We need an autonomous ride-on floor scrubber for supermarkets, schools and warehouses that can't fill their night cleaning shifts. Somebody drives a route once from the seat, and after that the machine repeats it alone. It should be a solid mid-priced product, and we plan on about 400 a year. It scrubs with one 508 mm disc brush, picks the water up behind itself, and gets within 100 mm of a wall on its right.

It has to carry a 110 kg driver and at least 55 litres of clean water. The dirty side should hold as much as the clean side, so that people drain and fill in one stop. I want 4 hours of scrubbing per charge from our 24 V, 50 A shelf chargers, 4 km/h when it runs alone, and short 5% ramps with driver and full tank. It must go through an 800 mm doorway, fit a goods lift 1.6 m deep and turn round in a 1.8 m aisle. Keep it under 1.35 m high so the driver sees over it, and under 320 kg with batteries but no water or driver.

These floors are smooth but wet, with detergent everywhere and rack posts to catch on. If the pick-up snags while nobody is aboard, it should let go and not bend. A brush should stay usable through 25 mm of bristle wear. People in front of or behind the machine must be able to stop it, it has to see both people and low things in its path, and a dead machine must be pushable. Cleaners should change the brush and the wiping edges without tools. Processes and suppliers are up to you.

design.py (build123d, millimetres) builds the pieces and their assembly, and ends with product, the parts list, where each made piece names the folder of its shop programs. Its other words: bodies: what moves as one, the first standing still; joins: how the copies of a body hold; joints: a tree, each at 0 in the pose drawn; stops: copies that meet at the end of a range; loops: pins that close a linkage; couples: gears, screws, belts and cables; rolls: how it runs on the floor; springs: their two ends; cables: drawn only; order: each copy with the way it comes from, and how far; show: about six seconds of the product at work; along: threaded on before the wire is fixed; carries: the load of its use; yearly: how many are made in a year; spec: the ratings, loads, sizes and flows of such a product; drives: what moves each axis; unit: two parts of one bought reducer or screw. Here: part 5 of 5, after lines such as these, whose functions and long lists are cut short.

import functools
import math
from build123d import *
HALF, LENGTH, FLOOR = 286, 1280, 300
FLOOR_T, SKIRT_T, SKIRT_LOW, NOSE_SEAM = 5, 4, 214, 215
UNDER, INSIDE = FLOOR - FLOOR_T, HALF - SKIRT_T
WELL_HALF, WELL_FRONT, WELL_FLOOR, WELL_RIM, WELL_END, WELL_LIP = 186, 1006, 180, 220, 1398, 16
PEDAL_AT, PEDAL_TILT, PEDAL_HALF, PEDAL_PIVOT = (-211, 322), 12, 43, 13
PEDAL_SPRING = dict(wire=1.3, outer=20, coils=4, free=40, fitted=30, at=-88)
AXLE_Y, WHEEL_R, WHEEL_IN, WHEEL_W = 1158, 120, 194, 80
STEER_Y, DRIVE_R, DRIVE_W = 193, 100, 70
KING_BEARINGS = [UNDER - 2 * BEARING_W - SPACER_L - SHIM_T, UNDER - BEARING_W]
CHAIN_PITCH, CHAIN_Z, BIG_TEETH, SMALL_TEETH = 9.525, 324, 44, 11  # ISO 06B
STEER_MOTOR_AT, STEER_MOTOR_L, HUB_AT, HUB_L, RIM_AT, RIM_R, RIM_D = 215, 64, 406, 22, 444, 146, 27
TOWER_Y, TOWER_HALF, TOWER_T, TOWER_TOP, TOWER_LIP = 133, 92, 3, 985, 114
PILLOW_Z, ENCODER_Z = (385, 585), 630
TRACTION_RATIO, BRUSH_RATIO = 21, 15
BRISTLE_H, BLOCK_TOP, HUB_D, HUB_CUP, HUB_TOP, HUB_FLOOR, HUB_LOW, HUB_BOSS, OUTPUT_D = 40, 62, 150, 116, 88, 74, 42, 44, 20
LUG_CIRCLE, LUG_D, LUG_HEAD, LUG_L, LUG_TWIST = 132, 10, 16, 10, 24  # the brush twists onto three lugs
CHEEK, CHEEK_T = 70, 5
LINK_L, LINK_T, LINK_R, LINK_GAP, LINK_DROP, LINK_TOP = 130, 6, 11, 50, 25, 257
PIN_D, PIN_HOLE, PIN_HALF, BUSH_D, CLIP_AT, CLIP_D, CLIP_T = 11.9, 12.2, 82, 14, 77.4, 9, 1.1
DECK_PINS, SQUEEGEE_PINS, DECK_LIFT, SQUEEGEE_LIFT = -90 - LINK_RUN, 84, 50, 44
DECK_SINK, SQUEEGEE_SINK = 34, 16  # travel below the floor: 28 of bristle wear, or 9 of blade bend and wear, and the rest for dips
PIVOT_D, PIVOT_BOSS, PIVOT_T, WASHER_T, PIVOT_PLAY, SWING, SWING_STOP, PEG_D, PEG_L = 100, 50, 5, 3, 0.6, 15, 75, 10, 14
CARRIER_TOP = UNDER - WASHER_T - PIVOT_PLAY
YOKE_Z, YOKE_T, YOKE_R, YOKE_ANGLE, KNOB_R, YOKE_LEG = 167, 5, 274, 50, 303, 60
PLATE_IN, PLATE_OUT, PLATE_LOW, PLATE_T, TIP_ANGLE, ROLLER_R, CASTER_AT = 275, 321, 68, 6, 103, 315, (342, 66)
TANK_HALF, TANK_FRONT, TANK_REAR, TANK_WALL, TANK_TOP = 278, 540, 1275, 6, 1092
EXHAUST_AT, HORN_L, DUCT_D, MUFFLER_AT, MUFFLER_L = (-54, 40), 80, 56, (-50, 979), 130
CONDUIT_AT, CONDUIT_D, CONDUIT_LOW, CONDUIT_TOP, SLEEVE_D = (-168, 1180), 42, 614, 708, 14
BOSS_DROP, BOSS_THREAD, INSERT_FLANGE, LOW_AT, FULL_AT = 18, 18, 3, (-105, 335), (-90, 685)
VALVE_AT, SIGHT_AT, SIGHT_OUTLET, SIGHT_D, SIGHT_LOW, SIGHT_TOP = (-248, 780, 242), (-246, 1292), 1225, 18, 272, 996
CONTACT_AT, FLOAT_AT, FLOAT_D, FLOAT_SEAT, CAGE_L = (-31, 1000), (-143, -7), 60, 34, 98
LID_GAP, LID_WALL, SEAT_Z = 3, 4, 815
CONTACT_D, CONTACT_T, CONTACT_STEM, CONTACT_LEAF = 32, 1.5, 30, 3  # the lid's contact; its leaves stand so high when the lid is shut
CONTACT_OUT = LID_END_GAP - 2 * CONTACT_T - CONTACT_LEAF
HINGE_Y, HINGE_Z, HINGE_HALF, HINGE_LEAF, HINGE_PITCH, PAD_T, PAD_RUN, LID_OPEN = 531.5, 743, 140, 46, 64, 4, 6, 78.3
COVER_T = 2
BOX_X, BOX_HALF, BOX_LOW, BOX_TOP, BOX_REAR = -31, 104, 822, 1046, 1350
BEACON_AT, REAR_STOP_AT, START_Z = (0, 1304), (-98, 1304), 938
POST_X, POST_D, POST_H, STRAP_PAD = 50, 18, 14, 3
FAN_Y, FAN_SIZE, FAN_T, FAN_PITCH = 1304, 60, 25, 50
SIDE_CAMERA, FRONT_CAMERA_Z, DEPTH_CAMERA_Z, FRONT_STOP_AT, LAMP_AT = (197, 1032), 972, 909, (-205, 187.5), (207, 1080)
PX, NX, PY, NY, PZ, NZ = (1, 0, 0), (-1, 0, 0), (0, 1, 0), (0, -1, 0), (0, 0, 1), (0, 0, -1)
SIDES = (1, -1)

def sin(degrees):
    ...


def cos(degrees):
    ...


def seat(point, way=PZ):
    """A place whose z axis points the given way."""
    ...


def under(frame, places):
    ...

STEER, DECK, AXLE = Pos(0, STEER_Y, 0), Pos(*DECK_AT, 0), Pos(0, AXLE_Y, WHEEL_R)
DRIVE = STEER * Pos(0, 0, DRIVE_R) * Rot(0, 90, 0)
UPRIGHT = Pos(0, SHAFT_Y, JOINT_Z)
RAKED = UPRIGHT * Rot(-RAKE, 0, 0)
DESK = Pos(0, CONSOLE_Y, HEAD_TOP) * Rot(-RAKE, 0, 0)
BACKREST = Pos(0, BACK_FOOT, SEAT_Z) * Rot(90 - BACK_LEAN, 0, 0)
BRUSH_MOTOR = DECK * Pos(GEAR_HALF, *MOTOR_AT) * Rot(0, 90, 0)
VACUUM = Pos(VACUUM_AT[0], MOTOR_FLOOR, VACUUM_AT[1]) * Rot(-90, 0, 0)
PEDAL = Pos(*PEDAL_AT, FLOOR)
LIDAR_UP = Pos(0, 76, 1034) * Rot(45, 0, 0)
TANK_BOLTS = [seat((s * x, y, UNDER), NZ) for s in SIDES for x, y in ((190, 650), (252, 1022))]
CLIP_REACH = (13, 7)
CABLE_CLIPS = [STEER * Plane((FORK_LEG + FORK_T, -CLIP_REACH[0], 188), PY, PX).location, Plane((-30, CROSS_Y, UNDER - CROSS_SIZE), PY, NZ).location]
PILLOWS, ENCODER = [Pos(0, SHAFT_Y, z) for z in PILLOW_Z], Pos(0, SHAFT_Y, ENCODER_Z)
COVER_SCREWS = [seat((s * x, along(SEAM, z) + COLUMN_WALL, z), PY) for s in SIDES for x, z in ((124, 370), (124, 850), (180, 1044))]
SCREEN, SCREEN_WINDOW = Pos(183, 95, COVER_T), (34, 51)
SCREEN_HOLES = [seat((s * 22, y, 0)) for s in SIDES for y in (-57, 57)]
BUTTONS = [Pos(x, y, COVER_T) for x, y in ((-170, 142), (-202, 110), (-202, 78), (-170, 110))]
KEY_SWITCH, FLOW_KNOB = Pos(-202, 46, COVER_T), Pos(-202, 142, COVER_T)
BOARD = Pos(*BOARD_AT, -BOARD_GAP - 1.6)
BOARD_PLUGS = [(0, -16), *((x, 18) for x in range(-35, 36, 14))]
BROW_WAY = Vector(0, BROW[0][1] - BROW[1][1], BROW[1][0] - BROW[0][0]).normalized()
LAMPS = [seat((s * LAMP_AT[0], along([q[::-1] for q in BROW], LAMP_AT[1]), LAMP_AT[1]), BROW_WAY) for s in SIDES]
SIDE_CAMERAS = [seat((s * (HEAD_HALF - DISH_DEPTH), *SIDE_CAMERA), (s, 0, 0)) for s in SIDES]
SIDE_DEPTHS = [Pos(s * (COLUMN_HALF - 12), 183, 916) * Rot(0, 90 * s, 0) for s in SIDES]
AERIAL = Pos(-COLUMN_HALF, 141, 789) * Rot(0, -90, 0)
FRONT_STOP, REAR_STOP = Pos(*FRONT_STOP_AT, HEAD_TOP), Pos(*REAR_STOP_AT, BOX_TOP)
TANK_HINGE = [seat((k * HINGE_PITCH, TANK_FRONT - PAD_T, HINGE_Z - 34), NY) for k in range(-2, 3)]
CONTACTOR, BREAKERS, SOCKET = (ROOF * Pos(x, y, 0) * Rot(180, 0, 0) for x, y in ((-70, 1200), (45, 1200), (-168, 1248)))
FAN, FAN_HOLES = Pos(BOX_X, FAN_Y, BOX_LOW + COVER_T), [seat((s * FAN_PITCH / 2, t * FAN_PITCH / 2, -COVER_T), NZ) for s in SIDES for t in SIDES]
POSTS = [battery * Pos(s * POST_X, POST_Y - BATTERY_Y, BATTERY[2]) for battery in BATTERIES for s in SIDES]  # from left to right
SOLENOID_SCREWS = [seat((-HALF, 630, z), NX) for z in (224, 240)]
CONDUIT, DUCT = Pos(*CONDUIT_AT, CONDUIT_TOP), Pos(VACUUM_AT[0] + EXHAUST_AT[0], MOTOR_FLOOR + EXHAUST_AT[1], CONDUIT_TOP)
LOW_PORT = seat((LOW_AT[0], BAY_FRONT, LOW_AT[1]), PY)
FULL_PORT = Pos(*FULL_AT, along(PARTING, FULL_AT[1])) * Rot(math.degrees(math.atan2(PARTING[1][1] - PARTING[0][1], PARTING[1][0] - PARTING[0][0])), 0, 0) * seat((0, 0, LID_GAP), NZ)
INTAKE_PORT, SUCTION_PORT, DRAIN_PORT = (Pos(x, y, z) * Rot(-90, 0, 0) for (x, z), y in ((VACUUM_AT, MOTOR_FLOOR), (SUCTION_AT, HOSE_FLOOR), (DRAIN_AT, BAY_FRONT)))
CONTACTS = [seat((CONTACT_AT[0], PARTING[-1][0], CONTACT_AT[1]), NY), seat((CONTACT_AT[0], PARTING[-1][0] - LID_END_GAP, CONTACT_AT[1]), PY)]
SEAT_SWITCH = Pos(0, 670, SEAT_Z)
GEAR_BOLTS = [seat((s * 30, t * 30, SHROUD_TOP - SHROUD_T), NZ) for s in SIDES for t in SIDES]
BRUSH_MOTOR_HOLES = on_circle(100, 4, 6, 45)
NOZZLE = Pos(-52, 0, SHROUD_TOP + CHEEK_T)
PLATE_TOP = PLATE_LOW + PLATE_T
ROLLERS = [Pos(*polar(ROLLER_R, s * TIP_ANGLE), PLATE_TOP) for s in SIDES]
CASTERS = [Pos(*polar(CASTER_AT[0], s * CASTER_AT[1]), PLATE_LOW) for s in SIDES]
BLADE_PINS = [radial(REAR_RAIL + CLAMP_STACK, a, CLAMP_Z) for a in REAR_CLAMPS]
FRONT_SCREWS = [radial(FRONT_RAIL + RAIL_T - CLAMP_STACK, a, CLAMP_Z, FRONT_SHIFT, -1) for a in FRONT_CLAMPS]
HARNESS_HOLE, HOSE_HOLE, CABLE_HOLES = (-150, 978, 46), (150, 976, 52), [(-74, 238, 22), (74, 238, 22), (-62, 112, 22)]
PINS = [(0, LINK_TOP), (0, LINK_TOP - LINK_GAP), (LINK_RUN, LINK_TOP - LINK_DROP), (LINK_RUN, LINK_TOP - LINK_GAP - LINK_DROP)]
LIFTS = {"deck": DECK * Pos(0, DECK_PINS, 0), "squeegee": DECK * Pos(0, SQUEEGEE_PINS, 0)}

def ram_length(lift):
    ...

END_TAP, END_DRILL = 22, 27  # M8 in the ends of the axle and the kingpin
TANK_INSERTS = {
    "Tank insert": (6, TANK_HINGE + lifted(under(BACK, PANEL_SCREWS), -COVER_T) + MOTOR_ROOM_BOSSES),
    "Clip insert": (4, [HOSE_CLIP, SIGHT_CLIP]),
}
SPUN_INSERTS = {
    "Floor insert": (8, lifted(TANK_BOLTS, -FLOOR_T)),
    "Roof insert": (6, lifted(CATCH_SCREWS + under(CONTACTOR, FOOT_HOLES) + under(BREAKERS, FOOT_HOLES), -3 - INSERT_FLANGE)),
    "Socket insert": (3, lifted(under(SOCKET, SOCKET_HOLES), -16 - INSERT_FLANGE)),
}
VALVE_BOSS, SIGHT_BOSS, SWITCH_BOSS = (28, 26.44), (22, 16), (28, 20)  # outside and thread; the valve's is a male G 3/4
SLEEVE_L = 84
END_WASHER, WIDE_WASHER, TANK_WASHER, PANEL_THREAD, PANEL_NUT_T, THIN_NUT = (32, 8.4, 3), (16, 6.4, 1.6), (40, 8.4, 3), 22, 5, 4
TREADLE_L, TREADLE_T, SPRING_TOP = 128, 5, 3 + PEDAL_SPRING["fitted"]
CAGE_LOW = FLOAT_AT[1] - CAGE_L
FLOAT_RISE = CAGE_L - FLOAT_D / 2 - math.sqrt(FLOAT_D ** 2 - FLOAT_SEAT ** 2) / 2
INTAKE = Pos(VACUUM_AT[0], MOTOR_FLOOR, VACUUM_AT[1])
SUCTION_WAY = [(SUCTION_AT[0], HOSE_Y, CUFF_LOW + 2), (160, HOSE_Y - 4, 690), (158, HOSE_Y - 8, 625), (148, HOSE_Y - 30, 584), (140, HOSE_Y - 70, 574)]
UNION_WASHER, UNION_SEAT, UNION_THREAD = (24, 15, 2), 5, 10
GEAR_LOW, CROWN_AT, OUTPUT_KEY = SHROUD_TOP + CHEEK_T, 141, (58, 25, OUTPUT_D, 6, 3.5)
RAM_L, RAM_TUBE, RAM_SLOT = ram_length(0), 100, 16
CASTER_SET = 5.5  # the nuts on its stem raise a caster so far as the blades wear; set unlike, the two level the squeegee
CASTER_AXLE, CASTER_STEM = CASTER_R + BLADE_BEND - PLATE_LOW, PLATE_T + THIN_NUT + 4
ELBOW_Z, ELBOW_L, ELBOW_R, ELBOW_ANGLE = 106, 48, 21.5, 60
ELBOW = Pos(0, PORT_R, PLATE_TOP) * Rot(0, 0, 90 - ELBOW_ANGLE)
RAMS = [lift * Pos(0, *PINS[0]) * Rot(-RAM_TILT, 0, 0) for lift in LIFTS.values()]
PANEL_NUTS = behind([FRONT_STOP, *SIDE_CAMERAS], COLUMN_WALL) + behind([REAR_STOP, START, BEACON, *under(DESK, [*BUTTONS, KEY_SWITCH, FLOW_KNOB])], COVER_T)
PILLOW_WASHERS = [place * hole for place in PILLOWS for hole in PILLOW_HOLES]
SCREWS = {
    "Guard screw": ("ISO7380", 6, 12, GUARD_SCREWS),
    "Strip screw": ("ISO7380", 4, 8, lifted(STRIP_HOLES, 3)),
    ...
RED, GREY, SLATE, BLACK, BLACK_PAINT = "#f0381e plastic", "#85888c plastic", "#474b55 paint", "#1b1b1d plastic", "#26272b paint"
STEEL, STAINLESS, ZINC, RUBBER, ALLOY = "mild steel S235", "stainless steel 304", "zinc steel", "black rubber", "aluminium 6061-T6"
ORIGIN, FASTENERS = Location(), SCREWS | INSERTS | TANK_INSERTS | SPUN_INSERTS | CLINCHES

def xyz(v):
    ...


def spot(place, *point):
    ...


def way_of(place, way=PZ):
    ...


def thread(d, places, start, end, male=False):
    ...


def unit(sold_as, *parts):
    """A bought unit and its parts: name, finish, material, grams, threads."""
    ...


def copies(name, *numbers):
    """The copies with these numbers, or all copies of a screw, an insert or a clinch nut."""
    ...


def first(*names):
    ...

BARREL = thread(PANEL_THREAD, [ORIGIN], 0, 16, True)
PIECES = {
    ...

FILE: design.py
    **unit("flush push button 22 mm 24 V", ("Button", BLACK, "PA6", 25, BARREL)),
    **unit("lit push button 22 mm 24 V, blue", ("Start button", "#3038e8 plastic", "PC", 35, BARREL)),
    **unit("key switch 22 mm with two separate contacts, 24 V 6 A", ("Key switch", "chrome", "zinc", 70, BARREL)),
    **unit("panel potentiometer 22 mm 10 k", ("Flow knob", BLACK, "PA6", 25, BARREL)),
    **unit("flush-mounting touch screen 4.3 inch 24 V 5 W", ("Screen", BLACK, "PC", 260, thread(4, SCREEN_HOLES, COVER_T, 8.5))),
    **unit("press-in light pipe 5 mm with crush ribs", ("Light pipe", "clear", "PC", 0.4)),
    **unit("amber LED beacon 24 V 5 W", ("Beacon base", BLACK, "PC", 130, BARREL), ("Beacon lens", "#ff9410 plastic", "PC", 60)),
    **unit("retracting barrier belt in a wall cassette", ("Belt cassette", BLACK, "ABS", 520)),
    **unit("wing knob with M6 stud", ("Latch knob", BLACK, "PA6", 12, thread(6, [ORIGIN], 0, 10, True))),
    **unit("snap-in seat switch 24 V", ("Seat switch", BLACK, "PA6", 20)),
    **unit("push-in four-pole contact with sprung leaves, 24 V, 8 mm stroke, on a ribbed stem 30 long", ("Tank contact", BLACK, "PA6", 6)),
    **unit("snap-in four-pole contact plate 24 V", ("Lid contact", BLACK, "PA6", 4)),
    **unit("accelerator pedal with 5 V Hall sensor", ("Pedal base", SLATE, STEEL, 520), ("Treadle", BLACK, "PA6-GF30", 110)),
    **unit("continuous hinge 280 x 92 x 2", ("Lower leaf", BLACK_PAINT, STAINLESS, 260), ("Upper leaf", BLACK_PAINT, STAINLESS, 220)),
    **unit("push-on EPDM foam edge seal", ("Lid gasket", RUBBER, "foam", 60)),
    **unit("EPDM foam vacuum motor gasket 130", ("Vacuum gasket", RUBBER, "foam", 10)),
    **unit("two-stage vacuum motor 24 V 550 W", ("Vacuum motor", ZINC, STEEL, 1650), ("Vacuum rotor", "aluminium", STEEL, 750)),
    **unit("snap-in exhaust muffler for a 34 hose", ("Muffler", RUBBER, "rubber EPDM", 110)),
    **unit("push-on float shut-off with screen and ribbed cuff", ("Float cage", BLACK, "PP", 130), ("Float ball", "white plastic", "PP", 18)),
    **unit("suction hose 38 with elbow cuff", ("Suction cuff", RUBBER, "rubber EPDM", 70), ("Suction hose", "#6b5f56 rubber", "TPU", 110)),
    **unit("drain hose 38 with cuff and cap", ("Drain socket", RUBBER, "rubber EPDM", 20), ("Drain hose", RUBBER, "rubber EPDM", 260), ("Drain cap", RUBBER, "rubber EPDM", 90)),
    **unit("push-on rubber hose elbow 38", ("Hose elbow", RUBBER, "rubber EPDM", 30)),
    **unit("worm-drive hose clamp 32 to 50", ("Hose clamp", "stainless steel", STAINLESS, 20)),
    **unit("HDPE welding wire, laid as an extrusion weld", ("Tub weld", RED, "HDPE", 60)),
    **unit("spin-weld tank fitting with a male G 3/4 thread", ("Valve boss", BLACK, "HDPE", 9, thread(VALVE_BOSS[1], [ORIGIN], -TANK_WALL - 5, -TANK_WALL - BOSS_DROP, True))),
    **{name: unit(f"spin-weld tank fitting M{d} x 1.5", (name, BLACK, "HDPE", 6, thread(d, [ORIGIN], 0, -TANK_WALL - BOSS_DROP)))[name] for name, (_, d) in (("Switch boss", SWITCH_BOSS), ("Sight boss", SIGHT_BOSS))},
    **unit("hose clip 48", ("Hose clip", BLACK, "PA6", 12)),
    **unit("hose clip 18", ("Sight clip", "#c8c8c8 plastic", "PA6", 4)),
    **unit("hose elbow M16 x 1.5 to 13", ("Sight elbow", BLACK, "PP", 18, thread(SIGHT_BOSS[1], [ORIGIN], 0, BOSS_THREAD, True))),
    **unit("sight and drain tube 18 x 13 with cap and kink guard", ("Sight tube", "#e8b4b0 rubber", "silicone", 110), ("Sight cap", "#d8d8d8 plastic", "PP", 14), ("Kink guard", "stainless steel", STAINLESS, 12)),
    **unit("drop-in fill strainer 32", ("Fill strainer", RED, "PP", 10)),
    **unit("ball valve with bowl strainer and a G 3/4 union nut", ("Shut-off valve", BLACK, "PP", 110), ("Union nut", BLACK, "PP", 10, thread(VALVE_BOSS[1], [ORIGIN], 0, UNION_THREAD)),
           ("Union washer", RUBBER, "rubber EPDM", 1)),
    **unit("solenoid valve 24 V 8 W", ("Solenoid valve", BLACK, "PA6-GF30", 190, thread(5, SOLENOID_SCREWS, SKIRT_T, 14))),
    **unit("hose nozzle M10", ("Nozzle", "brass", "brass C360", 20, thread(10, [ORIGIN], 0, CHEEK_T, True))),
    **unit("right-angle gearbox 15:1", ("Brush gearbox", BLACK_PAINT, "aluminium A356", 1900, thread(8, GEAR_BOLTS, 7, 24) + thread(6, under(DECK.inverse() * BRUSH_MOTOR, BRUSH_MOTOR_HOLES), 6, 19)),
           ("Brush shaft", "steel", "case-hardening steel 16MnCr5", 740, thread(8, [seat((0, 0, HUB_LOW + 0.5), NZ)], 0, END_TAP)), ("Brush pinion", "steel", "case-hardening steel 16MnCr5", 80)),
    **unit("brush motor 24 V 450 W 2625 rpm", ("Brush motor", BLACK_PAINT, STEEL, 3300), ("Brush rotor", "copper", STEEL, 2100)),
    **unit("disc brush 508, polypropylene, with a three-lug twist lock", ("Brush", BLACK, "PP", 3200)),
    **unit("strip brush, 1650 long", ("Deck skirt", "#121212 plastic", "PP", 420)),
    **unit("strip brush, 900 long", ("Bristle strip", "#121212 plastic", "PP", 260)),
    **unit("lead-screw linear actuator 24 V 1500 N, 30 stroke, with adjustable end switches, a 10 k position potentiometer and a slotted rod eye", ("Actuator", BLACK_PAINT, ALLOY, 650), ("Actuator rod", "stainless steel", STAINLESS, 150)),
    **unit("star knob 40 with M6 stud", ("Star knob", BLACK, "PA6-GF30", 24, thread(6, [ORIGIN], 0, YOKE_T + PLATE_T, True))),
    **unit("wall roller 56 on an M6 stud", ("Roller stud", ZINC, STEEL, 18, thread(6, [ORIGIN], 0, PLATE_T, True)), ("Wall roller", "#55565a plastic", "TPU", 22)),
    **unit("fixed caster 50 with M8 stem", ("Caster fork", ZINC, STEEL, 70, thread(8, [ORIGIN], -CASTER_STEM, THIN_NUT + CASTER_SET, True)), ("Caster wheel", "#8c887c plastic", "TPU", 35)),
    **unit("weld-on toggle latch with draw bar", ("Strap latch", "stainless steel", STAINLESS, 75)),
}

BLADE_PIN_COPIES = copies("Blade pin", *range(1, len(BLADE_PINS) + 1))
BODIES = {
    "frame": first("Floor plate"),
    "fork": [*first("Fork", "Kingpin", "Wheel spindle", "Traction stator", "Brake", "Wheel encoder", "Kingpin key", "Kingpin shim", "Big sprocket", "Steering stop", "Stop nut", "Cable clip", "Cable clip screw"), *copies("Bearing cone", 1, 2), "Bearing spacer-5", "End washer-3", "End screw-3",
             *copies("Kingpin bolt"), *copies("Drive screw"), *copies("Brake screw"), *copies("Counter screw")],
    "drive wheel": first("Drive tyre", "Gear case"),
    "traction rotor": first("Traction rotor", "Sun gear", "Brake disc", "Encoder disc"),
    "lower shaft": [*first("Lower shaft", "Small sprocket", "Encoder sleeve", "Lower yoke", "Yoke screw"), *copies("Pillow ring", 1, 2), *copies("Shaft key", 1, 2), *copies("Set screw")],
    "cross": first("Cross"),
    "handwheel": [*first("Upper shaft", "Upper yoke", "Steering output", "Collar", "Handwheel", "Handwheel key", "Handwheel washer", "Handwheel nut", "Handwheel cap"), *copies("Shaft key", 3, 4), "Yoke screw-2"],
    "left wheel": ["Rear hub-1", "Rear tyre-1", *copies("Outer ring", 1, 2)],
    "right wheel": ["Rear hub-2", "Rear tyre-2", *copies("Outer ring", 3, 4)],
    "treadle": first("Treadle"),
    "lid": [*first("Seat lid", "Seat pad", "Back pad", "Seat switch", "Upper leaf", "Lid contact", "Full switch"), *copies("Lid insert"), *copies("Hinge screw")[len(TANK_HINGE):]],
    "vacuum rotor": first("Vacuum rotor"),
    "float": first("Float ball"),
    "deck": [*first("Deck plate", "Shroud", "Deck skirt", "Nozzle", "Brush gearbox", "Brush motor"), *copies("Gearbox bolt"), *copies("Brush motor screw"), *copies("Skirt screw"),
             *copies("Link pin", 3, 4), *copies("E-clip", 5, 6, 7, 8), *copies("Actuator spacer", 3, 4)],
    "brush": [*first("Brush shaft", "Brush key", "Brush hub", "Brush"), "End washer-4", "End screw-4", *copies("Brush lug", 1, 2, 3)],
    "brush rotor": first("Brush rotor", "Brush pinion"),
    "carrier": ["Swing carrier-1", *copies("Link pin", 5, 6), *copies("E-clip", 9, 10, 11, 12), *copies("Actuator spacer", 5, 6)],
    "squeegee": [*first("Squeegee yoke", "Squeegee plate", "Rear rail", "Front rail", "Rear blade", "Front blade", "Rear strap", "Front strap", "Strap latch", "Hose spigot", "Hose elbow"),
                 *BLADE_PIN_COPIES, *copies("Blade screw", *range(1, len(FRONT_SCREWS) + 1)), *copies("Caster nut", 1, 2, 3, 4),
                 *(copy for name in ("Yoke ear", "Star knob", "Roller stud", "Caster fork", "Dome nut") for copy in copies(name, 1, 2)),
                 *copies("Link pin", 7, 8), *copies("E-clip", 13, 14, 15, 16), *copies("Actuator spacer", 7, 8)],
    **{f"{side} roller": copies("Wall roller", k) for k, side in ((1, "left"), (2, "right"))},
    **{f"{side} caster": copies("Caster wheel", k) for k, side in ((1, "left"), (2, "right"))},
}


def joint(name, on, moves, place, way=PZ, kind="hinge", **more):
    return {"name": name, "type": kind, "on": on, "moves": moves, "at": spot(place), "axis": way_of(place, way), **more}


STEER_RANGE = 90
JOINTS = [
    joint("steer", "frame", "fork", STEER * Pos(0, 0, KING_BEARINGS[1]), range=[-STEER_RANGE, STEER_RANGE]),
    joint("traction", "fork", "drive wheel", DRIVE),
    joint("traction rotor", "fork", "traction rotor", DRIVE),
    joint("lower shaft", "frame", "lower shaft", PILLOWS[0]),
    joint("cross", "lower shaft", "cross", UPRIGHT, PX),
    joint("handwheel", "frame", "handwheel", RAKED * Pos(0, 0, STEER_MOTOR_AT), range=[s * STEER_RANGE * BIG_TEETH / SMALL_TEETH for s in (-1, 1)]),
    joint("left wheel", "frame", "left wheel", AXLE * Pos(WHEEL_IN + WHEEL_W / 2, 0, 0), PX),
    joint("right wheel", "frame", "right wheel", AXLE * Pos(-WHEEL_IN - WHEEL_W / 2, 0, 0), PX),
    joint("pedal", "frame", "treadle", PEDAL * Pos(0, 0, PEDAL_PIVOT), PX, range=[0, PEDAL_TILT]),
    joint("lid", "frame", "lid", Pos(0, HINGE_Y, HINGE_Z), PX, range=[0, LID_OPEN], holds_by="hand"),
    joint("vacuum", "frame", "vacuum rotor", VACUUM * Pos(0, 0, 60)),
    joint("float", "frame", "float", INTAKE * Pos(0, FLOAT_AT[0], CAGE_LOW + FLOAT_D / 2), kind="slide", range=[0, round(FLOAT_RISE, 1)], holds_by="load"),
    joint("swing", "frame", "carrier", DECK * Pos(0, 0, CARRIER_TOP), range=[-SWING, SWING], holds_by="load"),
]
LOOPS = [{"between": ["cross", "handwheel"], "at": spot(RAKED, 0, 15, 0), "axis": way_of(RAKED, PY)}]
JOINS = []

for n, ((name, lift), base, travel) in enumerate(zip(LIFTS.items(), ("frame", "carrier"), ((-DECK_SINK, DECK_LIFT), (-SQUEEGEE_SINK, SQUEEGEE_LIFT)))):
    pins = [lift * Pos(0, *q) for q in PINS]
    for k in range(4):
        link, bushes = f"{name} link {k + 1}", copies("Bush", 8 * n + k + 1, 8 * n + k + 5)
        BODIES[link] = copies("Link", 4 * n + k + 1) + bushes
        JOINS += [[bush, BODIES[link][0], "press"] for bush in bushes]
        out = Pos(SIDES[k % 2] * (CHEEK + LINK_T / 2), 0, 0)
        JOINTS.append(joint(link, base, link, pins[k // 2] * out, PX))
        if k:
            LOOPS.append({"between": [link, name], "at": spot(pins[2 + k // 2] * out), "axis": list(PX)})
        else:
            JOINTS.append(joint(name + " level", link, name, pins[2] * out, PX))
    BODIES |= {name + " actuator": copies("Actuator", n + 1), name + " rod": copies("Actuator rod", n + 1)}
    JOINTS += [joint(name + " actuator", base, name + " actuator", pins[0], PX),
               joint(name + " lift", name + " actuator", name + " rod", RAMS[n] * Pos(0, RAM_TUBE - 20, 0), NY, "slide", range=[round(RAM_L - ram_length(rise), 1) for rise in travel])]
    # At work the rod runs right out, and the pin floats in its slot, so that deck and squeegee lie on the floor with their whole weight, new or worn.
    # Each actuator's inner end switch is set to the top of its lift. While the squeegee is down, the controller reads the potentiometer and stops the deck 15 short of its top.
    LOOPS.append({"between": [name + " rod", name], "at": spot(pins[3]), "axis": list(PX)})
JOINTS += [joint("brush", "deck", "brush", DECK * Pos(0, 0, GEAR_LOW)), joint("brush rotor", "deck", "brush rotor", BRUSH_MOTOR)]
for side, roller, caster in zip(("left", "right"), ROLLERS, CASTERS):
    JOINTS += [joint(side + " roller", "squeegee", side + " roller", DECK * roller * Pos(0, 0, 5)), joint(side + " caster", "squeegee", side + " caster", DECK * caster * Pos(0, 0, CASTER_AXLE), PX)]
STROKES = {j["name"]: j["range"][1] for j in JOINTS if j["name"].endswith(" lift")}

for how, host, *guests in [
    ("weld", "Floor plate-1", *first("Nose band", "Cross member", "Battery well", "Well front", "Deck hanger", "Front rib", "Rear rib", "Swing stop"), *copies("Side plate", 1, 2), *copies("Stop block", 1, 2),
     *copies("Corner tab", 1, 2)),
    ("weld", "Lidar guard-1", *copies("Guard gusset", 1, 2)),
    ("weld", "Rear rib-1", *copies("Side plate", 1, 2)),
    ("weld", "Tower-1", *copies("Tower foot", 1, 2), *copies("Nut bar", 1, 2)),
    ("weld", "Nose band-1", *copies("Side plate", 1, 2)),
    ("weld", "Cross member-1", *copies("Side plate", 1, 2)),
    ("weld", "Battery well-1", "Well front-1", "Well lip-1", *copies("Axle hanger", 1, 2)),
    ("weld", "Bezel-1", *first("Lidar hood", "Sensor bracket")),
    ("weld", "Rear panel-1", "Rear box-1"),
    ("weld", "Battery door-1", "Battery hood-1"),
    ("weld", "Squeegee yoke-1", *copies("Yoke ear", 1, 2)),
    ("weld", "Squeegee plate-1", *first("Rear rail", "Front rail", "Hose spigot")),
    ("weld", "Rear strap-1", "Strap latch-1"),
    ("weld", "Tank body-1", *first("Tub weld", "Suction pipe", "Drain pipe", "Intake pipe", "Conduit", "Exhaust duct", "Lead sleeve", "Valve boss", "Sight boss", "Switch boss"),
     *(copy for name in SPUN_INSERTS for copy in copies(name))),
    ("weld", "Recovery tub-1", *first("Tub weld", "Suction pipe", "Drain pipe", "Intake pipe")),
    ("glue", "Floor plate-1", "Mat-1"),
    ("snap", "Floor plate-1", *first("Harness grommet", "Hose grommet", "Muffler"), *copies("Grommet", 1, 2, 3)),
    ("snap", "Tower-1", *copies("Tower grommet", 1, 2)),
    ("press", "Front guard-1", *copies("Guard nut")),
    ("press", "Tower-1", *copies("Tower nut"), *copies("Computer nut")),
    ("press", "Motor plate-1", *copies("Motor plate nut")),
    ("press", "Rear box-1", *copies("Cassette nut")),
    ("press", "Door catch-1", "Latch nut-1"),
    ("press", "Rear hub-1", *copies("Outer ring", 1, 2)),
    ("press", "Rear hub-2", *copies("Outer ring", 3, 4)),
    ("press", "Bearing housing-1", *copies("Bearing cup", 1, 2)),
    ("press", "Rear rail-1", *BLADE_PIN_COPIES),
    ("press", "Swing pivot-1", *copies("Swing washer", 1, 2)),
    *(("press", f"Battery-{k // 2 + 1}", f"Terminal boot-{k + 1}") for k in range(len(POSTS))),
    ("press", "Traction rotor-1", *first("Sun gear", "Brake disc", "Encoder disc")),
    ("press", "Brush rotor-1", "Brush pinion-1"),
    ("press", "Handwheel-1", "Handwheel cap-1"),
    ("press", "Console-1", *copies("Standoff", 1, 2, 3, 4), *copies("Light pipe", 1, 2)),
    ("snap", "Column housing-1", *copies("Lamp grommet", 1, 2)),
    ("press", "Column housing-1", *copies("Column insert"), *copies("Console insert")),  # all inserts are melted in
    ("press", "Front cover-1", *copies("Cover insert")),
    ("press", "Tank body-1", *(copy for name in TANK_INSERTS for copy in copies(name))),
    ("press", "Lead sleeve-1", "Tank contact-1"),
    ("rests", "Tank body-1", "Fill strainer-1"),
    ("press", "Intake pipe-1", "Float cage-1"),
    ("press", "Seat lid-1", *copies("Lid insert")),
    ("press", "Suction pipe-1", "Suction cuff-1"),
    ("press", "Drain pipe-1", "Drain socket-1"),
    ("press", "Sight elbow-1", "Sight tube-1"),
    ("press", "Hose spigot-1", "Hose elbow-1"),
    ("snap", "Seat lid-1", *first("Seat pad", "Back pad", "Seat switch", "Lid contact", "Full switch")),
    *(("snap", lug, "Brush-1") for lug in copies("Brush lug", 1, 2, 3)),
    ("press", "Sight tube-1", *first("Sight cap", "Kink guard")),
    ("press", "Recovery tub-1", "Lid gasket-1"),
    ("glue", "Vacuum motor-1", "Vacuum gasket-1"),
    ("glue", "Battery strap-1", "Strap pad-1"),
    ("rests", "Battery well-1", *copies("Battery", 1, 2)),
    ("clamp", "Upper shaft-1", "Collar-1"),
    ("clamp", "Drain socket-1", "Hose clamp-1"),
    ("linked", "Blade pin-1", "Strap latch-1"),
    ("clamp", "Drain cap-1", "Hose clip-1"),
    ("clamp", "Sight tube-1", "Sight clip-1"),
]:
    JOINS += [[guest, host, how] for guest in guests]


# ---- order of assembly
def put(names, way=PZ, travel=300, **more):
    return [{"put": [names] if isinstance(names, str) else list(names), "from": xyz(way), "travel": travel, **more}]


def bring(names, *moves):
    return [{"put": [names] if isinstance(names, str) else list(names), "path": [xyz(move) for move in moves]}]


def each(name, places, numbers=(), travel=40, way=PZ):
    """Copies that each go in along their own axis."""
    return [step for k in numbers or range(1, len(places) + 1) for step in put(f"{name}-{k}", way_of(places[k - 1], way), travel)]


def screw_in(name, *numbers):
    return each(name, SCREWS[name][3], numbers, SCREWS[name][2] + 10)


def press_in(*names):
    return [step for name in names for step in each(name, FASTENERS[name][-1], travel=20)]


def group(name, steps, *fitting):
    """What is built aside, and the way on which it then comes."""
    return [{"group": name, "steps": steps}, *(bring("@" + name, *fitting) if fitting else put("@" + name))]


def bearing(k, way):
    return put([f"Inner ring-{k}", f"Outer ring-{k}"], way, 120)


def taper_bearing(k, way):
    return put([f"Bearing cone-{k}", f"Bearing cup-{k}"], way, 80)


def caster(k):
    return (group(f"caster {k}", put([f"Caster fork-{k}", f"Caster wheel-{k}"]) + put(f"Caster nut-{k}", PZ, 40), (0, 0, -60))
            + put(f"Caster nut-{k + 2}", PZ, 40) + put(f"Dome nut-{k}", PZ, 40))


def rear_wheel(k):
    out = Vector(SIDES[k - 1], 0, 0)
    hub = put([f"Rear hub-{k}", f"Rear tyre-{k}"]) + bearing(2 * k - 1, -out) + put(f"Bearing spacer-{2 * k}", out, 80) + bearing(2 * k, out)
    return (put(f"Axle keeper-{k}", out, 120) + put(f"Bearing spacer-{2 * k - 1}", out, 120) + group(f"rear wheel {k}", hub, out * 120) + put(f"End washer-{k}", out, 40) + screw_in("End screw", k))


def clear_of_skirt(out, drop=70):
    """The way from under the floor plate, down past the frame's skirt and out at the side."""
    return [Vector(NZ) * drop, out * 500]


def pins(n, *numbers, way=()):
    return [step for k in numbers for step in bring(f"Link pin-{4 * n + k}", Vector(PX) * (2 * PIN_HALF + 4), *way)]


def links(n, under_floor=False):
    steps = []
    for k in range(4):
        link, *bushes = BODIES[f"{list(LIFTS)[n]} link {k + 1}"]
        out = Vector(SIDES[k % 2], 0, 0)
        steps += group(link.lower(), put(link) + put(bushes, -out, 20), out * 30, *(clear_of_skirt(out, 62 - 50 * (k // 2)) if under_floor else []))
    for k in range(8 * n, 8 * n + 8):
        steps += bring(f"E-clip-{k + 1}", Vector(NZ) * 20, Vector(SIDES[k % 2] * 20, 0, 0), *(clear_of_skirt(Vector(SIDES[k % 2], 0, 0), 40) if under_floor else [Vector(SIDES[k % 2] * 300, 0, 0)]))
    return steps


UP_SHAFT, DOWN = Vector(way_of(RAKED)), Vector(NZ) * 320
ORDER = [
    *put("Floor plate-1"), *put("Nose band-1", NY), *put("Side plate-1", PX), *put("Side plate-2", NX),
    *put(first("Cross member", "Front rib", "Rear rib", "Deck hanger", "Battery well"), NZ), *put([*copies("Stop block", 1, 2), "Swing stop-1"], PZ, 20), *put("Well front-1", NZ), *put(copies("Axle hanger", 1, 2), NZ),
    *put(["Well lip-1", *copies("Corner tab", 1, 2)], PY, 40), *screw_in("Tab screw"), *put("Lidar comb-1", NY, 40), *screw_in("Comb screw"), *put("Cable clip-2", NZ, 40), *screw_in("Cable clip screw", 2),
    *put([*first("Harness grommet", "Hose grommet"), *copies("Grommet", 1, 2, 3)], PZ, 20),
    *group("lower lidar", put("Lidar guard-1") + put(copies("Guard gusset", 1, 2), PY, 60) + put("Lidar-1", NY, 100) + screw_in("Lidar screw"), DOWN), *screw_in("Lidar guard screw"),
    *group("wheel unit",
           put("Fork-1") + put("Kingpin-1") + screw_in("Kingpin bolt") + put(first("Wheel spindle", "Gear case", "Drive tyre", "Sun gear"), NX, 120)
           + put(first("Traction stator", "Traction rotor"), PX, 120) + screw_in("Drive screw") + put(first("Brake", "Brake disc"), PX, 40) + screw_in("Brake screw")
           + put(first("Wheel encoder", "Encoder disc"), PX, 40) + screw_in("Counter screw") + put("Cable clip-1", PX, 40) + screw_in("Cable clip screw", 1)
           + group("kingpin bearings", put("Bearing housing-1") + taper_bearing(1, NZ) + put("Bearing spacer-5") + put("Kingpin shim-1") + taper_bearing(2, PZ), (0, 0, 120)), (0, 0, -360)),
    *screw_in("Housing bolt"), *put("Kingpin key-1", PX, 20),
    *group("sprocket", put("Big sprocket-1") + screw_in("Steering stop") + put("Stop nut-1", PZ, 20), (0, 0, 100)), *put("End washer-3"), *screw_in("End screw", 3),
    *group("tower",
           put("Tower-1") + put(copies("Tower foot", 1, 2), NZ, 20) + put(copies("Nut bar", 1, 2), PY, 150) + press_in("Tower nut", "Computer nut") + put(copies("Tower grommet", 1, 2), NY, 20)
           + put("Computer-1", PY) + put("Amplifier-1", PY) + screw_in("Computer screw") + put("Horn-1", NY, 40)
           + group("lower shaft",
                   put("Lower shaft-1") + put(["Pillow block-1", "Pillow ring-1"], NZ, 120) + put(["Pillow block-2", "Pillow ring-2"], PZ, 140) + put(first("Steering encoder", "Encoder sleeve"), PZ, 100)
                   + put(copies("Shaft key", 1, 2), PX, 20) + put("Small sprocket-1", NZ, 40) + put(first("Lower yoke", "Cross", "Upper yoke"), PZ, 60) + screw_in("Set screw") + screw_in("Yoke screw", 1), (0, -100, 0))
           + each("Pillow washer", PILLOW_WASHERS) + screw_in("Pillow screw") + screw_in("Encoder screw")
           + group("motor plate", put("Motor plate-1") + press_in("Motor plate nut"), UP_SHAFT * 300) + screw_in("Motor plate screw")
           + put(first("Steering motor", "Steering output"), UP_SHAFT) + screw_in("Steering motor screw"), (0, 0, 100)),
    *(step for bolt in copies("Tower bolt") for step in bring(bolt, (0, 0, -100), (0, 200, 0), (0, 0, -200))), {"put": ["Chain-1"], "in_place": "wound"},
    *group("column housing",
           put("Column housing-1") + press_in("Column insert", "Console insert") + each("Side camera", SIDE_CAMERAS) + put(first("Stop switch", "Stop knob"), PZ, 60)
           + bring("Panel nut-1", (0, 0, -50), (100, 80, 0), UP_SHAFT * 200) + [step for k, s in zip((2, 3), SIDES) for step in bring(f"Panel nut-{k}", (-s * 120, 0, 0), (0, 70, 0), UP_SHAFT * 200)]
           + each("Side depth camera", SIDE_DEPTHS) + put("Aerial-1", NX, 40) + screw_in("Side screw")
           + [step for k in (1, 2) for step in put([f"Lamp grommet-{k}", f"Turn lamp-{k}"], BROW_WAY, 40)], (0, 400, 0)),
    *screw_in("Column screw"),
    *group("upper shaft", put("Upper shaft-1") + put(copies("Shaft key", 3, 4), PX, 20), UP_SHAFT * 450), *screw_in("Yoke screw", 2), *put("Collar-1", UP_SHAFT),
    *group("sensor head",
           put("Bezel-1") + put("Sensor bracket-1", PY, 100) + put("Lidar hood-1") + put(first("Front camera", "Depth camera"), PY, 100) + put("Lidar-2", way_of(LIDAR_UP, NZ), 140) + screw_in("Sensor screw")
           + screw_in("Trim screw", 1), (0, -150, 0)),
    *screw_in("Bracket screw"),
    *group("front cover", put("Front cover-1") + press_in("Cover insert"), (0, -200, 0)),
    *each("Cover washer", COVER_SCREWS, (1, 2, 4, 5), 200), *each("Cover washer", COVER_SCREWS, (3, 6), 20), *screw_in("Cover screw"), *put("Access panel-1", PY, 40), *screw_in("Access screw"),
    *group("console",
           put("Console-1") + put(copies("Standoff", 1, 2, 3, 4) + copies("Light pipe", 1, 2) + copies("Button", 1, 2, 3, 4) + first("Key switch", "Flow knob"), UP_SHAFT, 60)
           + put(first("Screen", "Top bearing"), -UP_SHAFT, 40) + screw_in("Top bearing screw")
           + each("Panel nut", PANEL_NUTS, range(7, 13), 44) + screw_in("Screen screw") + put("Console board-1", -UP_SHAFT, 40) + screw_in("Board screw"), UP_SHAFT * 120),
    *screw_in("Console screw"), *put("Handwheel key-1", PX, 20), *(step for name in first("Handwheel", "Handwheel washer", "Handwheel nut", "Handwheel cap") for step in put(name, UP_SHAFT, 80)),
    *group("pedal", put(first("Pedal base", "Treadle")) + put("Pedal spring-1", NX, 60), (0, 0, 60)), *screw_in("Pedal screw"), *put("Mat-1", PZ, 20),
    *group("squeegee",
           put("Swing pivot-1") + put("Swing washer-1") + put("Swing carrier-1") + put("Swing washer-2")
           + put(["Actuator-2", "Actuator rod-2"], NZ, 150) + put(copies("Actuator spacer", 5, 6), NY, 200) + pins(1, 1, 2)
           + group("yoke", put("Squeegee yoke-1") + put(copies("Yoke ear", 1, 2)), (0, 0, -150)) + put(copies("Actuator spacer", 7, 8), PY, 100) + pins(1, 4, 3) + links(1)
           + group("squeegee body",
                   put("Squeegee plate-1") + put(first("Rear rail", "Front rail"), NZ, 60) + put("Hose spigot-1") + each("Blade pin", BLADE_PINS, travel=20)
                   + put("Front blade-1", NZ, 80) + put("Front strap-1", NZ, 80) + each("Blade screw", FRONT_SCREWS, travel=20)
                   + [{"put": first("Rear blade"), "in_place": "wound"}]
                   + group("rear strap", put("Rear strap-1") + put("Strap latch-1", way_of(BLADE_PINS[0]), 40), (0, 0, -80))  # it comes sprung open, with its latch undone
                   + put("Hose elbow-1", PZ, 40)
                   + [step for k in (1, 2) for step in put([f"Roller stud-{k}", f"Wall roller-{k}"], PZ, 40) + caster(k)], (0, 0, -120))
           + put(copies("Star knob", 1, 2), PZ, 40), DOWN),
    *screw_in("Pivot screw"),
    *group("tanks",
           put("Tank body-1") + press_in(*TANK_INSERTS, *SPUN_INSERTS) + put("Recovery tub-1", PZ, 760) + put(first("Suction pipe", "Drain pipe", "Intake pipe", "Lead sleeve", "Switch boss"), PY, 380)
           + put("Tub weld-1", PZ, 100) + put(first("Conduit", "Exhaust duct", "Valve boss", "Sight boss"), NZ, 420) + put("Low switch-1", PY, 380)
           + bring(first("Float cage", "Float ball"), (0, -70, 0), (0, 0, 300)) + put("Lid gasket-1", PZ, 100) + put("Tank contact-1", NY, 40) + put("Fill strainer-1", PZ, 120)
           + group("vacuum motor", put(first("Vacuum motor", "Vacuum rotor")) + put("Vacuum gasket-1", NY, 40), (0, 300, 0)) + screw_in("Vacuum screw")
           + put(first("Controller", "Contactor", "Breakers", "Charge socket", "Hose clip", "Sight clip"), PY, 350) + screw_in("Controller screw") + screw_in("Socket screw") + screw_in("Clip screw")
           + group("door catch", put("Door catch-1") + press_in("Latch nut"), (0, 60, 0)) + screw_in("Catch screw"), (0, 0, 100), (0, 800, 0)),
    *each("Tank washer", TANK_BOLTS, travel=20), *screw_in("Tank bolt"), *put(first("Sight elbow", "Solenoid valve"), NZ), *put(first("Shut-off valve", "Union nut", "Union washer"), NZ),
    *screw_in("Solenoid screw"), *bring("Muffler-1", (0, 0, 20), (0, 480, 0)),
    *group("deck",
           put("Deck plate-1") + put("Shroud-1", NZ, 60) + put("Nozzle-1", PZ, 60) + put(first("Brush gearbox", "Brush shaft", "Brush pinion"), PZ, 120) + screw_in("Gearbox bolt")
           + put(first("Brush motor", "Brush rotor"), PX, 60) + screw_in("Brush motor screw") + put("Deck skirt-1", NZ, 120) + screw_in("Skirt screw")
           + put("Brush key-1", PX, 20) + put("Brush hub-1", NZ, 100) + put("End washer-4", NZ, 40) + screw_in("End screw", 4)
           + put(copies("Brush lug", 1, 2, 3), NZ, 30) + put(["Actuator-1", "Actuator rod-1"], NY, 250) + put(copies("Actuator spacer", 3, 4), PZ, 150) + pins(0, 4, 3), DOWN),
    *(step for k in (1, 2) for step in bring(f"Actuator spacer-{k}", (0, -40, 0), *clear_of_skirt(Vector(SIDES[k - 1], 0, 0)))),
    *pins(0, 1, way=clear_of_skirt(Vector(PX))), *pins(0, 2, way=[(400, 0, 0)]), *links(0, True),
    *group("rear axle", put("Rear axle-1") + rear_wheel(1) + rear_wheel(2), DOWN), *screw_in("Keeper bolt"),
    *group("front guard", put("Front guard-1") + press_in("Guard nut") + put("Bristle strip-1", NY) + screw_in("Strip screw"), DOWN), *screw_in("Guard screw"),
    *group("seat lid",
           put("Seat lid-1") + press_in("Lid insert") + put("Seat switch-1", PZ, 40) + put("Lid contact-1", PY, 40) + put("Full switch-1", way_of(FULL_PORT), 40)
           + put("Seat pad-1", PZ, 40) + put("Back pad-1", way_of(BACKREST), 40), (0, -10, 10), (0, 0, 150)),
    *put(first("Lower leaf", "Upper leaf"), NY, 60), *screw_in("Hinge screw"), *put(first("Sight tube", "Sight cap", "Kink guard"), PY, 60),
    *group("rear panel",
           put("Rear panel-1") + group("rear box", put("Rear box-1") + press_in("Cassette nut"), (0, 300, 0)) + put(["Stop switch-2", "Stop knob-2"], PZ, 60) + put("Start button-1", PY, 60) + put(first("Beacon base", "Beacon lens"), PZ, 60)
           + bring("Panel nut-4", (0, 0, -60), (40, 0, 0), (0, -150, 0)) + put("Panel nut-5", NY, 200) + bring("Panel nut-6", (0, 0, -60), (0, -150, 0))
           + bring("Fan-1", (0, 0, 30), (0, -150, 0)) + screw_in("Fan screw") + put(copies("Belt cassette", 1, 2), PY, 100) + screw_in("Cassette screw"), (0, 150, 0)),
    *screw_in("Panel screw"), *group("drain hose", put(first("Drain socket", "Drain hose", "Drain cap")) + put("Hose clamp-1", NY, 30), (0, 400, 0)), *put(first("Suction cuff", "Suction hose"), PY, 200),
    *bring(copies("Battery", 1, 2), (0, 0, WELL_LIP + 2), (0, 420, 0)), *put(copies("Terminal boot", 1, 2, 3, 4), PZ, 30),
    *group("battery strap", put("Battery strap-1") + put("Strap pad-1", NZ), (0, 0, 21), (0, 300, 0)), *screw_in("Battery screw"),
    *group("battery door", put("Battery door-1") + put("Battery hood-1", PY) + screw_in("Trim screw", 2), (0, 150, 0)), *put("Latch knob-1", PY, 40), *screw_in("Hood screw"),
    *put("Brush-1", NZ, 100, turn={"at": spot(DECK), "axis": list(PZ), "angle": LUG_TWIST}),
]


# ---- cables and hoses
def cable(d, *stops, finish=RUBBER):
    """A stop is a point on the frame, or a body's name and a point on it."""
    bodies = [stop[0] if isinstance(stop[0], str) else "frame" for stop in stops]
    points = [Vector(stop[-3:]) for stop in stops]
    legs = [(b - a).normalized() for a, b in zip(points, points[1:])]
    return {"d": d, "finish": finish, "through": [[body, xyz(q), xyz((a + b).normalized())] for body, q, a, b in zip(bodies, points, [legs[0], *legs], [*legs, legs[-1]])]}


def strand(way, angle, r=12):
    """One cable's place in a harness."""
    points = [Vector(q) for q in way]
    ahead = [(b - a).normalized() for a, b in zip([points[0], *points], [*points[1:], points[-1]])]
    across = [(Vector(PX) - t * t.X).normalized() for t in ahead]
    return [tuple(q + (u * cos(angle) + t.cross(u) * sin(angle)) * r) for q, t, u in zip(points, ahead, across)]


def desk(*point):
    return spot(DESK, *point)


CONDUIT_WAY = [(-162, 1135, 768), (-162, 1152, 767), (-167, 1178, 742), *((*CONDUIT_AT, z) for z in (CONDUIT_TOP, CONDUIT_TOP - 16, CONDUIT_LOW + 16, CONDUIT_LOW))]
BAY_WAY = [*CONDUIT_WAY, (-170, 1154, 578), (-170, 1070, 572), (-170, 1002, 562), (-170, 980, 510), (-166, 979, 400), (-150, 978, 330), (-150, 978, 296)]
FLOOR_WAY = [(-166, 978, 266), (-212, 945, 262), (-204, 850, 270), (-200, 760, 270), (-200, 680, 270), (-200, 570, 270), (-170, 470, 246), (-130, 385, 232)]
COMPUTER_FACE, COMPUTER_TOP = TOWER_Y + TOWER_T + 70, 565
RED_LEAD, HOSE = "#b01818 rubber", "#d8d8d0 rubber"


def harness(d, angle, leaves_at, *rest, r=12):
    """From the controller down through the battery bay, and forward under the floor plate."""
    return cable(d, *strand(BAY_WAY + FLOOR_WAY[:leaves_at], angle, r), *rest)


def to_head(d, slot, *rest):
    """From the computer up the back of the tower."""
    x = 8 * slot
    return cable(d, (x, COMPUTER_FACE, 540), (x, COMPUTER_FACE + 22, 560), (x, 244, 640), (x, 250, 860), *rest)


def to_sensors(x, *rest):
    """From the computer under the steering motor's plate, and out through the tower's web."""
    return cable(4, (x, COMPUTER_FACE, 520), (x, COMPUTER_FACE + 22, 545), (x, 224, 700), (x, 190, 840), *rest)


def to_box(x, *rest):
    """From the controller through the rear panel into its box."""
    return cable(4, (x - 60, 1135, 805), (x - 55, 1175, 812), (x - 10, 1238, 850), (x, 1275, 868), *rest)


def in_boot(k, aside=0):
    """From a battery's post out through its boot's spout."""
    return [tuple(spot(POSTS[k], aside, -y, POST_H - below)) for y, below in ((8, 4), (32, 2.5))]


def through(clip):
    return [spot(clip, CLIP_REACH[0], y, CLIP_REACH[1]) for y in (-14, -7, 7, 14)]


def in_lid(d, aside, *rest):
    """From the lid's contact forward inside the lid, round the ends of its ribs."""
    way = [(-60, 1120, 1000), (-170, 1030, 975), (-206, 940, 925), (-206, 800, 836), (-200, 740, 803), (-176, 690, 792)]
    return cable(d, ("lid", *spot(CONTACTS[1], 0, 0, -LID_WALL - 4)), *(("lid", x, y, z + aside) for x, y, z in way), *(("lid", *q) for q in rest))


# Supply: two 12 V 234 Ah blocks in series give 24 V; a boot covers each post. Plus runs by 16 mm2 through the 100 A fuse and the contactor to the 30 A breakers of traction, brush and vacuum;
#   the breakers of control (4 A), trunk (15 A) and charge socket (50 A) are fed by 16 mm2 behind the fuse but ahead of the contactor. Minus runs straight to the controller.
#   Scrubbing takes about 47 A, which the batteries give for 4 h at best. The five leads from the breakers to the controller are drawn as one
# The controller drives: traction motor (21 A, 60 A peak) and its brake (1 A) by the 10 mm cable; brush motor (24 A) by the 9 mm cable; vacuum motor (23 A) by the 7 mm cable;
#   both actuators (3 A) by five-core 5 mm cables, which also bring back their potentiometers (5 V); solenoid (0.4 A), contactor coil (0.5 A), beacon (0.2 A) and fan (0.1 A) by 4 mm cables. It reads the wheel encoder (5 V) by the 10 mm cable,
#   the start button and rear stop by 4 mm cables, the seat switch and the full switch by the four poles of the lid's contact, and the low switch and the charge socket's pilot by 3 mm cables.
#   Low or full shuts the solenoid, lifts the brush, ends the route and lights its lamp; full also stops the vacuum. With a charger plugged in, the pilot keeps the contactor open.
# The 12 mm trunk takes 24 V 15 A, CAN and the stop loop to the computer, which gives 5 V 3 A to cameras, pedal and steering encoder, and 24 V to lidars, screen, lamps, horn,
#   console board and steering amplifier (10 A peak to the steering motor, which is left without current while the driver steers). The console board gathers buttons and flow knob, and lights the two level lamps.
# The stop loop is hard-wired: from the 4 A breaker by the trunk to the key's first contact, by its own 4 mm lead to the front stop, back by the trunk to the rear stop, and on to the
#   contactor's coil and the amplifier's enable. Opening one cuts every drive, and the brake closes by its spring. That contact also wakes the controller, which switches the trunk's 24 V.
#   The key's second contact only tells the console board (2.4 mA) that the key is on, so that the computer can shut down in order.
# The 10 mm cable is of fine-stranded robot grade. Between its two clips it hangs in a free loop 400 long, of which full lock takes 350; the loop's points only draw it.
# The last four are hoses: solution from valve to solenoid to nozzle, exhaust from the vacuum motor to the muffler, and suction from the squeegee. The suction hose is of wire-reinforced PU
#   and lies in a free bow, 450 long from the floor plate to the elbow, of which the full swing takes 400. Their clamps, and the ties that hold the harness, are left out
CABLES = [
    cable(8, *in_boot(1), (26, 1242, 538), (0, 1234, 538), (-26, 1242, 538), *in_boot(2)[::-1]),
    cable(8, *in_boot(3), (-124, 1248, 548), (-98, 1246, 576), (-85, 1233, 591), finish=RED_LEAD),
    cable(8, (-52, 1232, 594), (-28, 1231, 594), (-4, 1220, 594), (17, 1212, 594), finish=RED_LEAD),
    cable(8, (-84, 1237, 593), (-76, 1256, 584), (-30, 1260, 574), (24, 1248, 582), (36, 1224, 594), finish=RED_LEAD),
    cable(8, *strand(CONDUIT_WAY, 0), (-146, 1174, 584), (-110, 1162, 578), (-54, 1163, 586), (0, 1156, 592), (28, 1158, 594), (36, 1176, 594), finish=RED_LEAD),
    cable(8, *strand(CONDUIT_WAY, 42), (-154, 1162, 584), (-126, 1160, 552), (-60, 1172, 541), (60, 1190, 538), (130, 1236, 537), *in_boot(0, 3.5)[::-1]),
    cable(4, *strand(CONDUIT_WAY, 74), (-158, 1156, 600), (-134, 1156, 599), (-112, 1174, 594), (-96, 1186, 591)),
    cable(6, spot(SOCKET, 10, 24, 8), (-153, 1208, 602), (-134, 1210, 580), (-100, 1212, 560), (-20, 1214, 560), (6, 1204, 580), (17, 1200, 591), finish=RED_LEAD),
    cable(6, spot(SOCKET, -10, 24, 8), (-178, 1209, 600), (-170, 1210, 568), (-120, 1214, 540), (60, 1212, 534), (122, 1240, 536), *in_boot(0, -4.5)[::-1]),
    cable(3, *strand(CONDUIT_WAY, 331), (-159, 1194, 602), (-167, 1212, 605), spot(SOCKET, 0, 24, 8)),
    cable(3, *strand(BAY_WAY[:-3], 95), (-150, 966, 440), (-120, 984, 385), (-106, 992, 350), spot(LOW_PORT, 0, 0, BOSS_DROP + 8)),
    harness(12, 0, 8, (-92, 310, 226), (-77, 256, 236), (-74, 238, 274), (-74, 238, 300), (-72, 238, 350), (-52, 234, 420), (-40, COMPUTER_FACE, 452), r=0),
    harness(10, 130, 7, (-116, 412, 244), *through(CABLE_CLIPS[1]), (60, 398, 246), (126, 378, 242), (144, 316, 238), ("fork", 102, 250, 238), ("fork", 62, 204, 226),
            *(("fork", *q) for q in through(CABLE_CLIPS[0])[::-1]), ("fork", 66, STEER_Y, 164), ("fork", 80, STEER_Y, 145)),
    cable(4, ("fork", 86, STEER_Y - 32, 132), ("fork", 99, STEER_Y - 39, 136), ("fork", 111, STEER_Y - 29, 128)),
    cable(3, ("fork", 86, STEER_Y + 32, 132), ("fork", 104, STEER_Y + 38, 136), ("fork", 123, STEER_Y + 28, 129), ("fork", 124, STEER_Y + 10, 111)),
    harness(9, 300, 4, (-170, 706, 256), ("deck", -125, 688, 228), ("deck", -40, 686, 226), ("deck", 45, 700, 228), ("deck", 75, 732, 209)),
    harness(5, 255, 2, (-160, 886, 284), ("carrier", -90, 884, 284), ("carrier", -30, 886, 280), ("squeegee actuator", *spot(RAMS[1], 35, 76, 34)), ("squeegee actuator", *spot(RAMS[1], 35, 82, 17))),
    harness(5, 215, 5, (-203, 645, 256), (-160, 596, 282), (-90, 582, 286), (-30, 584, 280), ("deck actuator", *spot(RAMS[0], 35, 76, 34)), ("deck actuator", *spot(RAMS[0], 35, 82, 17))),
    harness(4, 178, 5, (-220, 648, 268), (-233, 631, 266)),
    cable(7, (-112, 1135, 746), (-102, 1178, 746), (-74, 1200, 764), (-42, 1200, 790)),
    to_box(-96, (-86, 1298, 852), spot(FAN, -FAN_SIZE / 2, 0, 16)),
    to_box(-90, (-98, 1300, 940), (*REAR_STOP_AT, BOX_TOP - 44)),
    to_box(-75, (-45, 1292, 915), (BOX_X, BOX_REAR - 40, START_Z)),
    to_box(-60, (-5, 1288, 900), (0, 1300, 980), (*BEACON_AT, BOX_TOP - 20)),
    to_box(-48, (-34, 1285, 920), (CONTACT_AT[0], 1282, 986), *(spot(CONTACTS[0], 0, 0, -deep) for deep in (SLEEVE_L + 8, SLEEVE_L - 10, CONTACT_STEM - CONTACT_OUT))),
    in_lid(4, 3, (-90, 666, 796), (-30, 668, 796), spot(SEAT_SWITCH, 0, 0, -LID_WALL - 4)),
    in_lid(3, -3, (-116, 682, 788), spot(FULL_PORT, 0, 0, -LID_WALL - 4)),
    cable(6, (-20, 180, COMPUTER_TOP), (-20, 180, 610), (-20, 160, 654)),
    cable(6, (30, 160, 710), (36, 200, 790), (46, 240, 865), (62, 246, 905), (66, 226, 934), spot(RAKED, 46, 0, STEER_MOTOR_AT + 36)),
    cable(4, (-48, 170, COMPUTER_TOP), (-66, 176, 640), (-76, 176, 740), (-60, 150, 775), (-58, 124, 772), (-50, 108, 700), (-28, 100, ENCODER_Z)),
    cable(5, (-60, 190, 425), (-76, 186, 385), (-68, 152, 344), (-62, 118, 334), (-62, 112, 300), (-58, 106, 270), (-48, 78, 238), (-30, 65, 228)),
    cable(4, (40, COMPUTER_FACE, 452), (60, 232, 420), (74, 238, 350), (74, 238, 300), (74, 239, 268), (70, 258, 249), (44, 292, 264), (0, 312, 280), (-150, 310, 278), (-206, 284, 280), (-211, 282, 300)),
    to_sensors(54, (54, 140, 908), (46, 112, 930), (40, 100, 990), (30, 96, 1012)),
    to_sensors(46, (47, 140, 902), (40, 110, 915), (28, 74, 955), (18, 64, FRONT_CAMERA_Z)),
    to_sensors(59, (58, 140, 899), (50, 100, 900), (26, 68, DEPTH_CAMERA_Z)),
    cable(4, (48, 170, COMPUTER_TOP), (70, 180, 640), (60, 176, 760), (20, 140, 815), (22, 122, 815), (44, 118, 799)),
    *(to_head(4, s * 5, (s * 62, 262, 930), (s * 96, 240, 985), (s * 160, 205, 1026), spot(place, 0, 0, -26)) for s, place in zip(SIDES, SIDE_CAMERAS)),
    *(to_head(4, s * 4, (s * 50, 258, 885), (s * 98, 258, 900), (s * 112, 200, 912), spot(place, 0, 0, -16), spot(place)) for s, place in zip(SIDES, SIDE_DEPTHS)),
    *(to_head(3, s * 3, (s * 56, 266, 940), (s * 92, 250, 1000), (s * 160, 190, 1056), spot(place, 0, 0, -16)) for s, place in zip(SIDES, LAMPS)),
    to_head(3, -6, (-66, 258, 875), (-102, 256, 872), (-116, 180, 810), spot(AERIAL, 0, 0, -16), spot(AERIAL)),
    to_head(4, -2, (-52, 272, 945), (-100, 256, 1000), (-180, 215, 1040), spot(FRONT_STOP, 0, 0, -44)),
    to_head(6, 2, (40, 270, 935), (80, 276, 985), desk(160, 94, -58), spot(DESK * SCREEN, 0, 0, -25)),
    cable(4, spot(DESK * KEY_SWITCH, -5, 0, -40), (-207, 222, 1040), (-207, 202, 1046), spot(FRONT_STOP, 0, 6, -44)),
    to_head(5, -1, (-40, 274, 940), (-76, 268, 990), spot(DESK * BOARD, *BOARD_PLUGS[0], -32), spot(DESK * BOARD, *BOARD_PLUGS[0], 0)),
    *(cable(3, spot(DESK * place, 0, 0, -deep), spot(DESK * place, 0, -14, -56), spot(DESK * BOARD, x, y + 12, -32), spot(DESK * BOARD, x, y, 0))
      for place, deep, (x, y) in zip([KEY_SWITCH, *BUTTONS[2::-1], FLOW_KNOB, BUTTONS[3]], (40, 40, 40, 40, 34, 40), BOARD_PLUGS[1:])),
    cable(12, (VALVE_AT[0], VALVE_AT[1] - 86, VALVE_AT[2]), (VALVE_AT[0], 660, VALVE_AT[2]), finish=HOSE),
    cable(12, (VALVE_AT[0], 600, VALVE_AT[2]), (-238, 566, 228), (-192, 580, 196), (-160, 680, 180), ("deck", -105, 742, 178), ("deck", *spot(DECK * NOZZLE, 0, 0, 26)), finish=HOSE),

    cable(38, spot(VACUUM, EXHAUST_AT[0], HORN_L, EXHAUST_AT[1]), spot(DUCT, 0, 0, -40), spot(DUCT, 0, 0, CONDUIT_LOW - CONDUIT_TOP + 8), (-54, 1104, 574), (-54, 1046, 566), (-52, 990, 548), (*MUFFLER_AT, 490),
          (*MUFFLER_AT, FLOOR + MUFFLER_L)),
    cable(42, SUCTION_WAY[-1], (128, 1070, 576), (108, 994, 556), (104, 979, 480), (120, 977, 400), (146, 976, 335), (*HOSE_HOLE[:2], UNDER), (160, 977, 255), (198, 980, 212), (206, 984, 165),
          (184, 1004, 128), (160, 1044, 112), (132, 1094, 108), ("squeegee", 68, 1104, ELBOW_Z), ("squeegee", *spot(DECK * ELBOW, ELBOW_L, 0, ELBOW_Z - PLATE_TOP)), finish="#6b5f56 rubber"),
]

product = {
    "name": "Autonomous ride-on floor scrubber",
    "yearly": 400,
    "pieces": PIECES,
    "bodies": BODIES,
    "joins": JOINS,
    "joints": JOINTS,
    "loops": LOOPS,
    "stops": [{"joint": "swing", "at": s * SWING, "between": first("Swing carrier", "Swing stop")} for s in SIDES]
             + [{"joint": "steer", "at": -s * STEER_RANGE, "between": ["Steering stop-1", block_copy]} for s, block_copy in zip(SIDES, copies("Stop block", 1, 2))]
             + [{"joint": "pedal", "at": at, "between": first("Treadle", "Pedal base")} for at in (0, PEDAL_TILT)]
             + [{"joint": "lid", "at": LID_OPEN, "between": first("Back pad", "Handwheel")}],
    "couples": [{"follows": "steer", "drive": "lower shaft", "between": first("Big sprocket", "Small sprocket"), "belt": "Chain-1", "ratio": SMALL_TEETH / BIG_TEETH},
                {"follows": "traction rotor", "drive": "traction", "ratio": -TRACTION_RATIO, "between": first("Sun gear", "Gear case"), "unit": True},
                {"follows": "brush rotor", "drive": "brush", "ratio": BRUSH_RATIO, "between": first("Brush pinion", "Brush shaft"), "unit": True}],
    "springs": [{"copy": "Pedal spring-1", "from": ["frame", spot(PEDAL, 0, PEDAL_SPRING["at"], 3)], "to": ["treadle", spot(PEDAL, 0, PEDAL_SPRING["at"], SPRING_TOP)]}],
    "drives": [{"joint": "handwheel", "by": first("Steering motor", "Steering output"), "rated": 10, "peak": 20, "speed": 180, "brake": False},
               {"joint": "traction", "by": first("Traction stator", "Traction rotor"), "rated": 26, "peak": 73, "speed": 796, "brake": True},
               {"joint": "brush", "by": first("Brush motor", "Brush rotor"), "rated": 21, "peak": 50, "speed": 1050, "brake": False},
               {"joint": "vacuum", "by": first("Vacuum motor", "Vacuum rotor"), "rated": 0.22, "peak": 0.6, "speed": 102000, "brake": False},
               *({"joint": name + " lift", "by": [f"Actuator-{k + 1}", f"Actuator rod-{k + 1}"], "rated": 1500, "peak": 1500, "speed": 5, "brake": True} for k, name in enumerate(LIFTS))],
    "rolls": {"along": list(NY), "wheels": [["traction", "Drive tyre-1"], ["left wheel", "Rear tyre-1"], ["right wheel", "Rear tyre-2"]], "driven_by": "traction"},
    "cables": CABLES,
    "order": ORDER,
    "carries": [{"on": ["Seat pad-1"], "newtons": 1100}],
    "show": [{"move": STROKES, "seconds": 1},
             {"move": {"deck lift": 0, "squeegee lift": 0, "brush": 360, "vacuum": 720, "pedal": PEDAL_TILT}, "seconds": 1},
             {"move": {"traction": 360, "brush": 1440, "vacuum": 2880}, "seconds": 1.5, "steady": True},
             {"move": {"traction": 450, "brush": 2160, "vacuum": 4320, "handwheel": 240, "swing": 12}, "seconds": 1},
             {"move": {"traction": 540, "brush": 2880, "vacuum": 5760, "handwheel": -140, "swing": -8}, "seconds": 1},
             {"move": {"handwheel": 0, "swing": 0, "pedal": 0, "lid": 60}, "seconds": 1},
             {"move": {"lid": 0}, "seconds": 0.7}],
    "spec": {"size": [1409, 660, 1206], "grams": 279000, "volts": 24, "watts": 1500, "run_hours": 4,
             "flows": [{"of": "air", "bar": 0.15, "in": spot(SUCTION_PORT, 0, 0, 20), "out": spot(INTAKE_PORT, 0, 0, -3), "open": {"float": 0}, "shut": {"float": round(FLOAT_RISE, 1)}, "bore": 14}]},
}
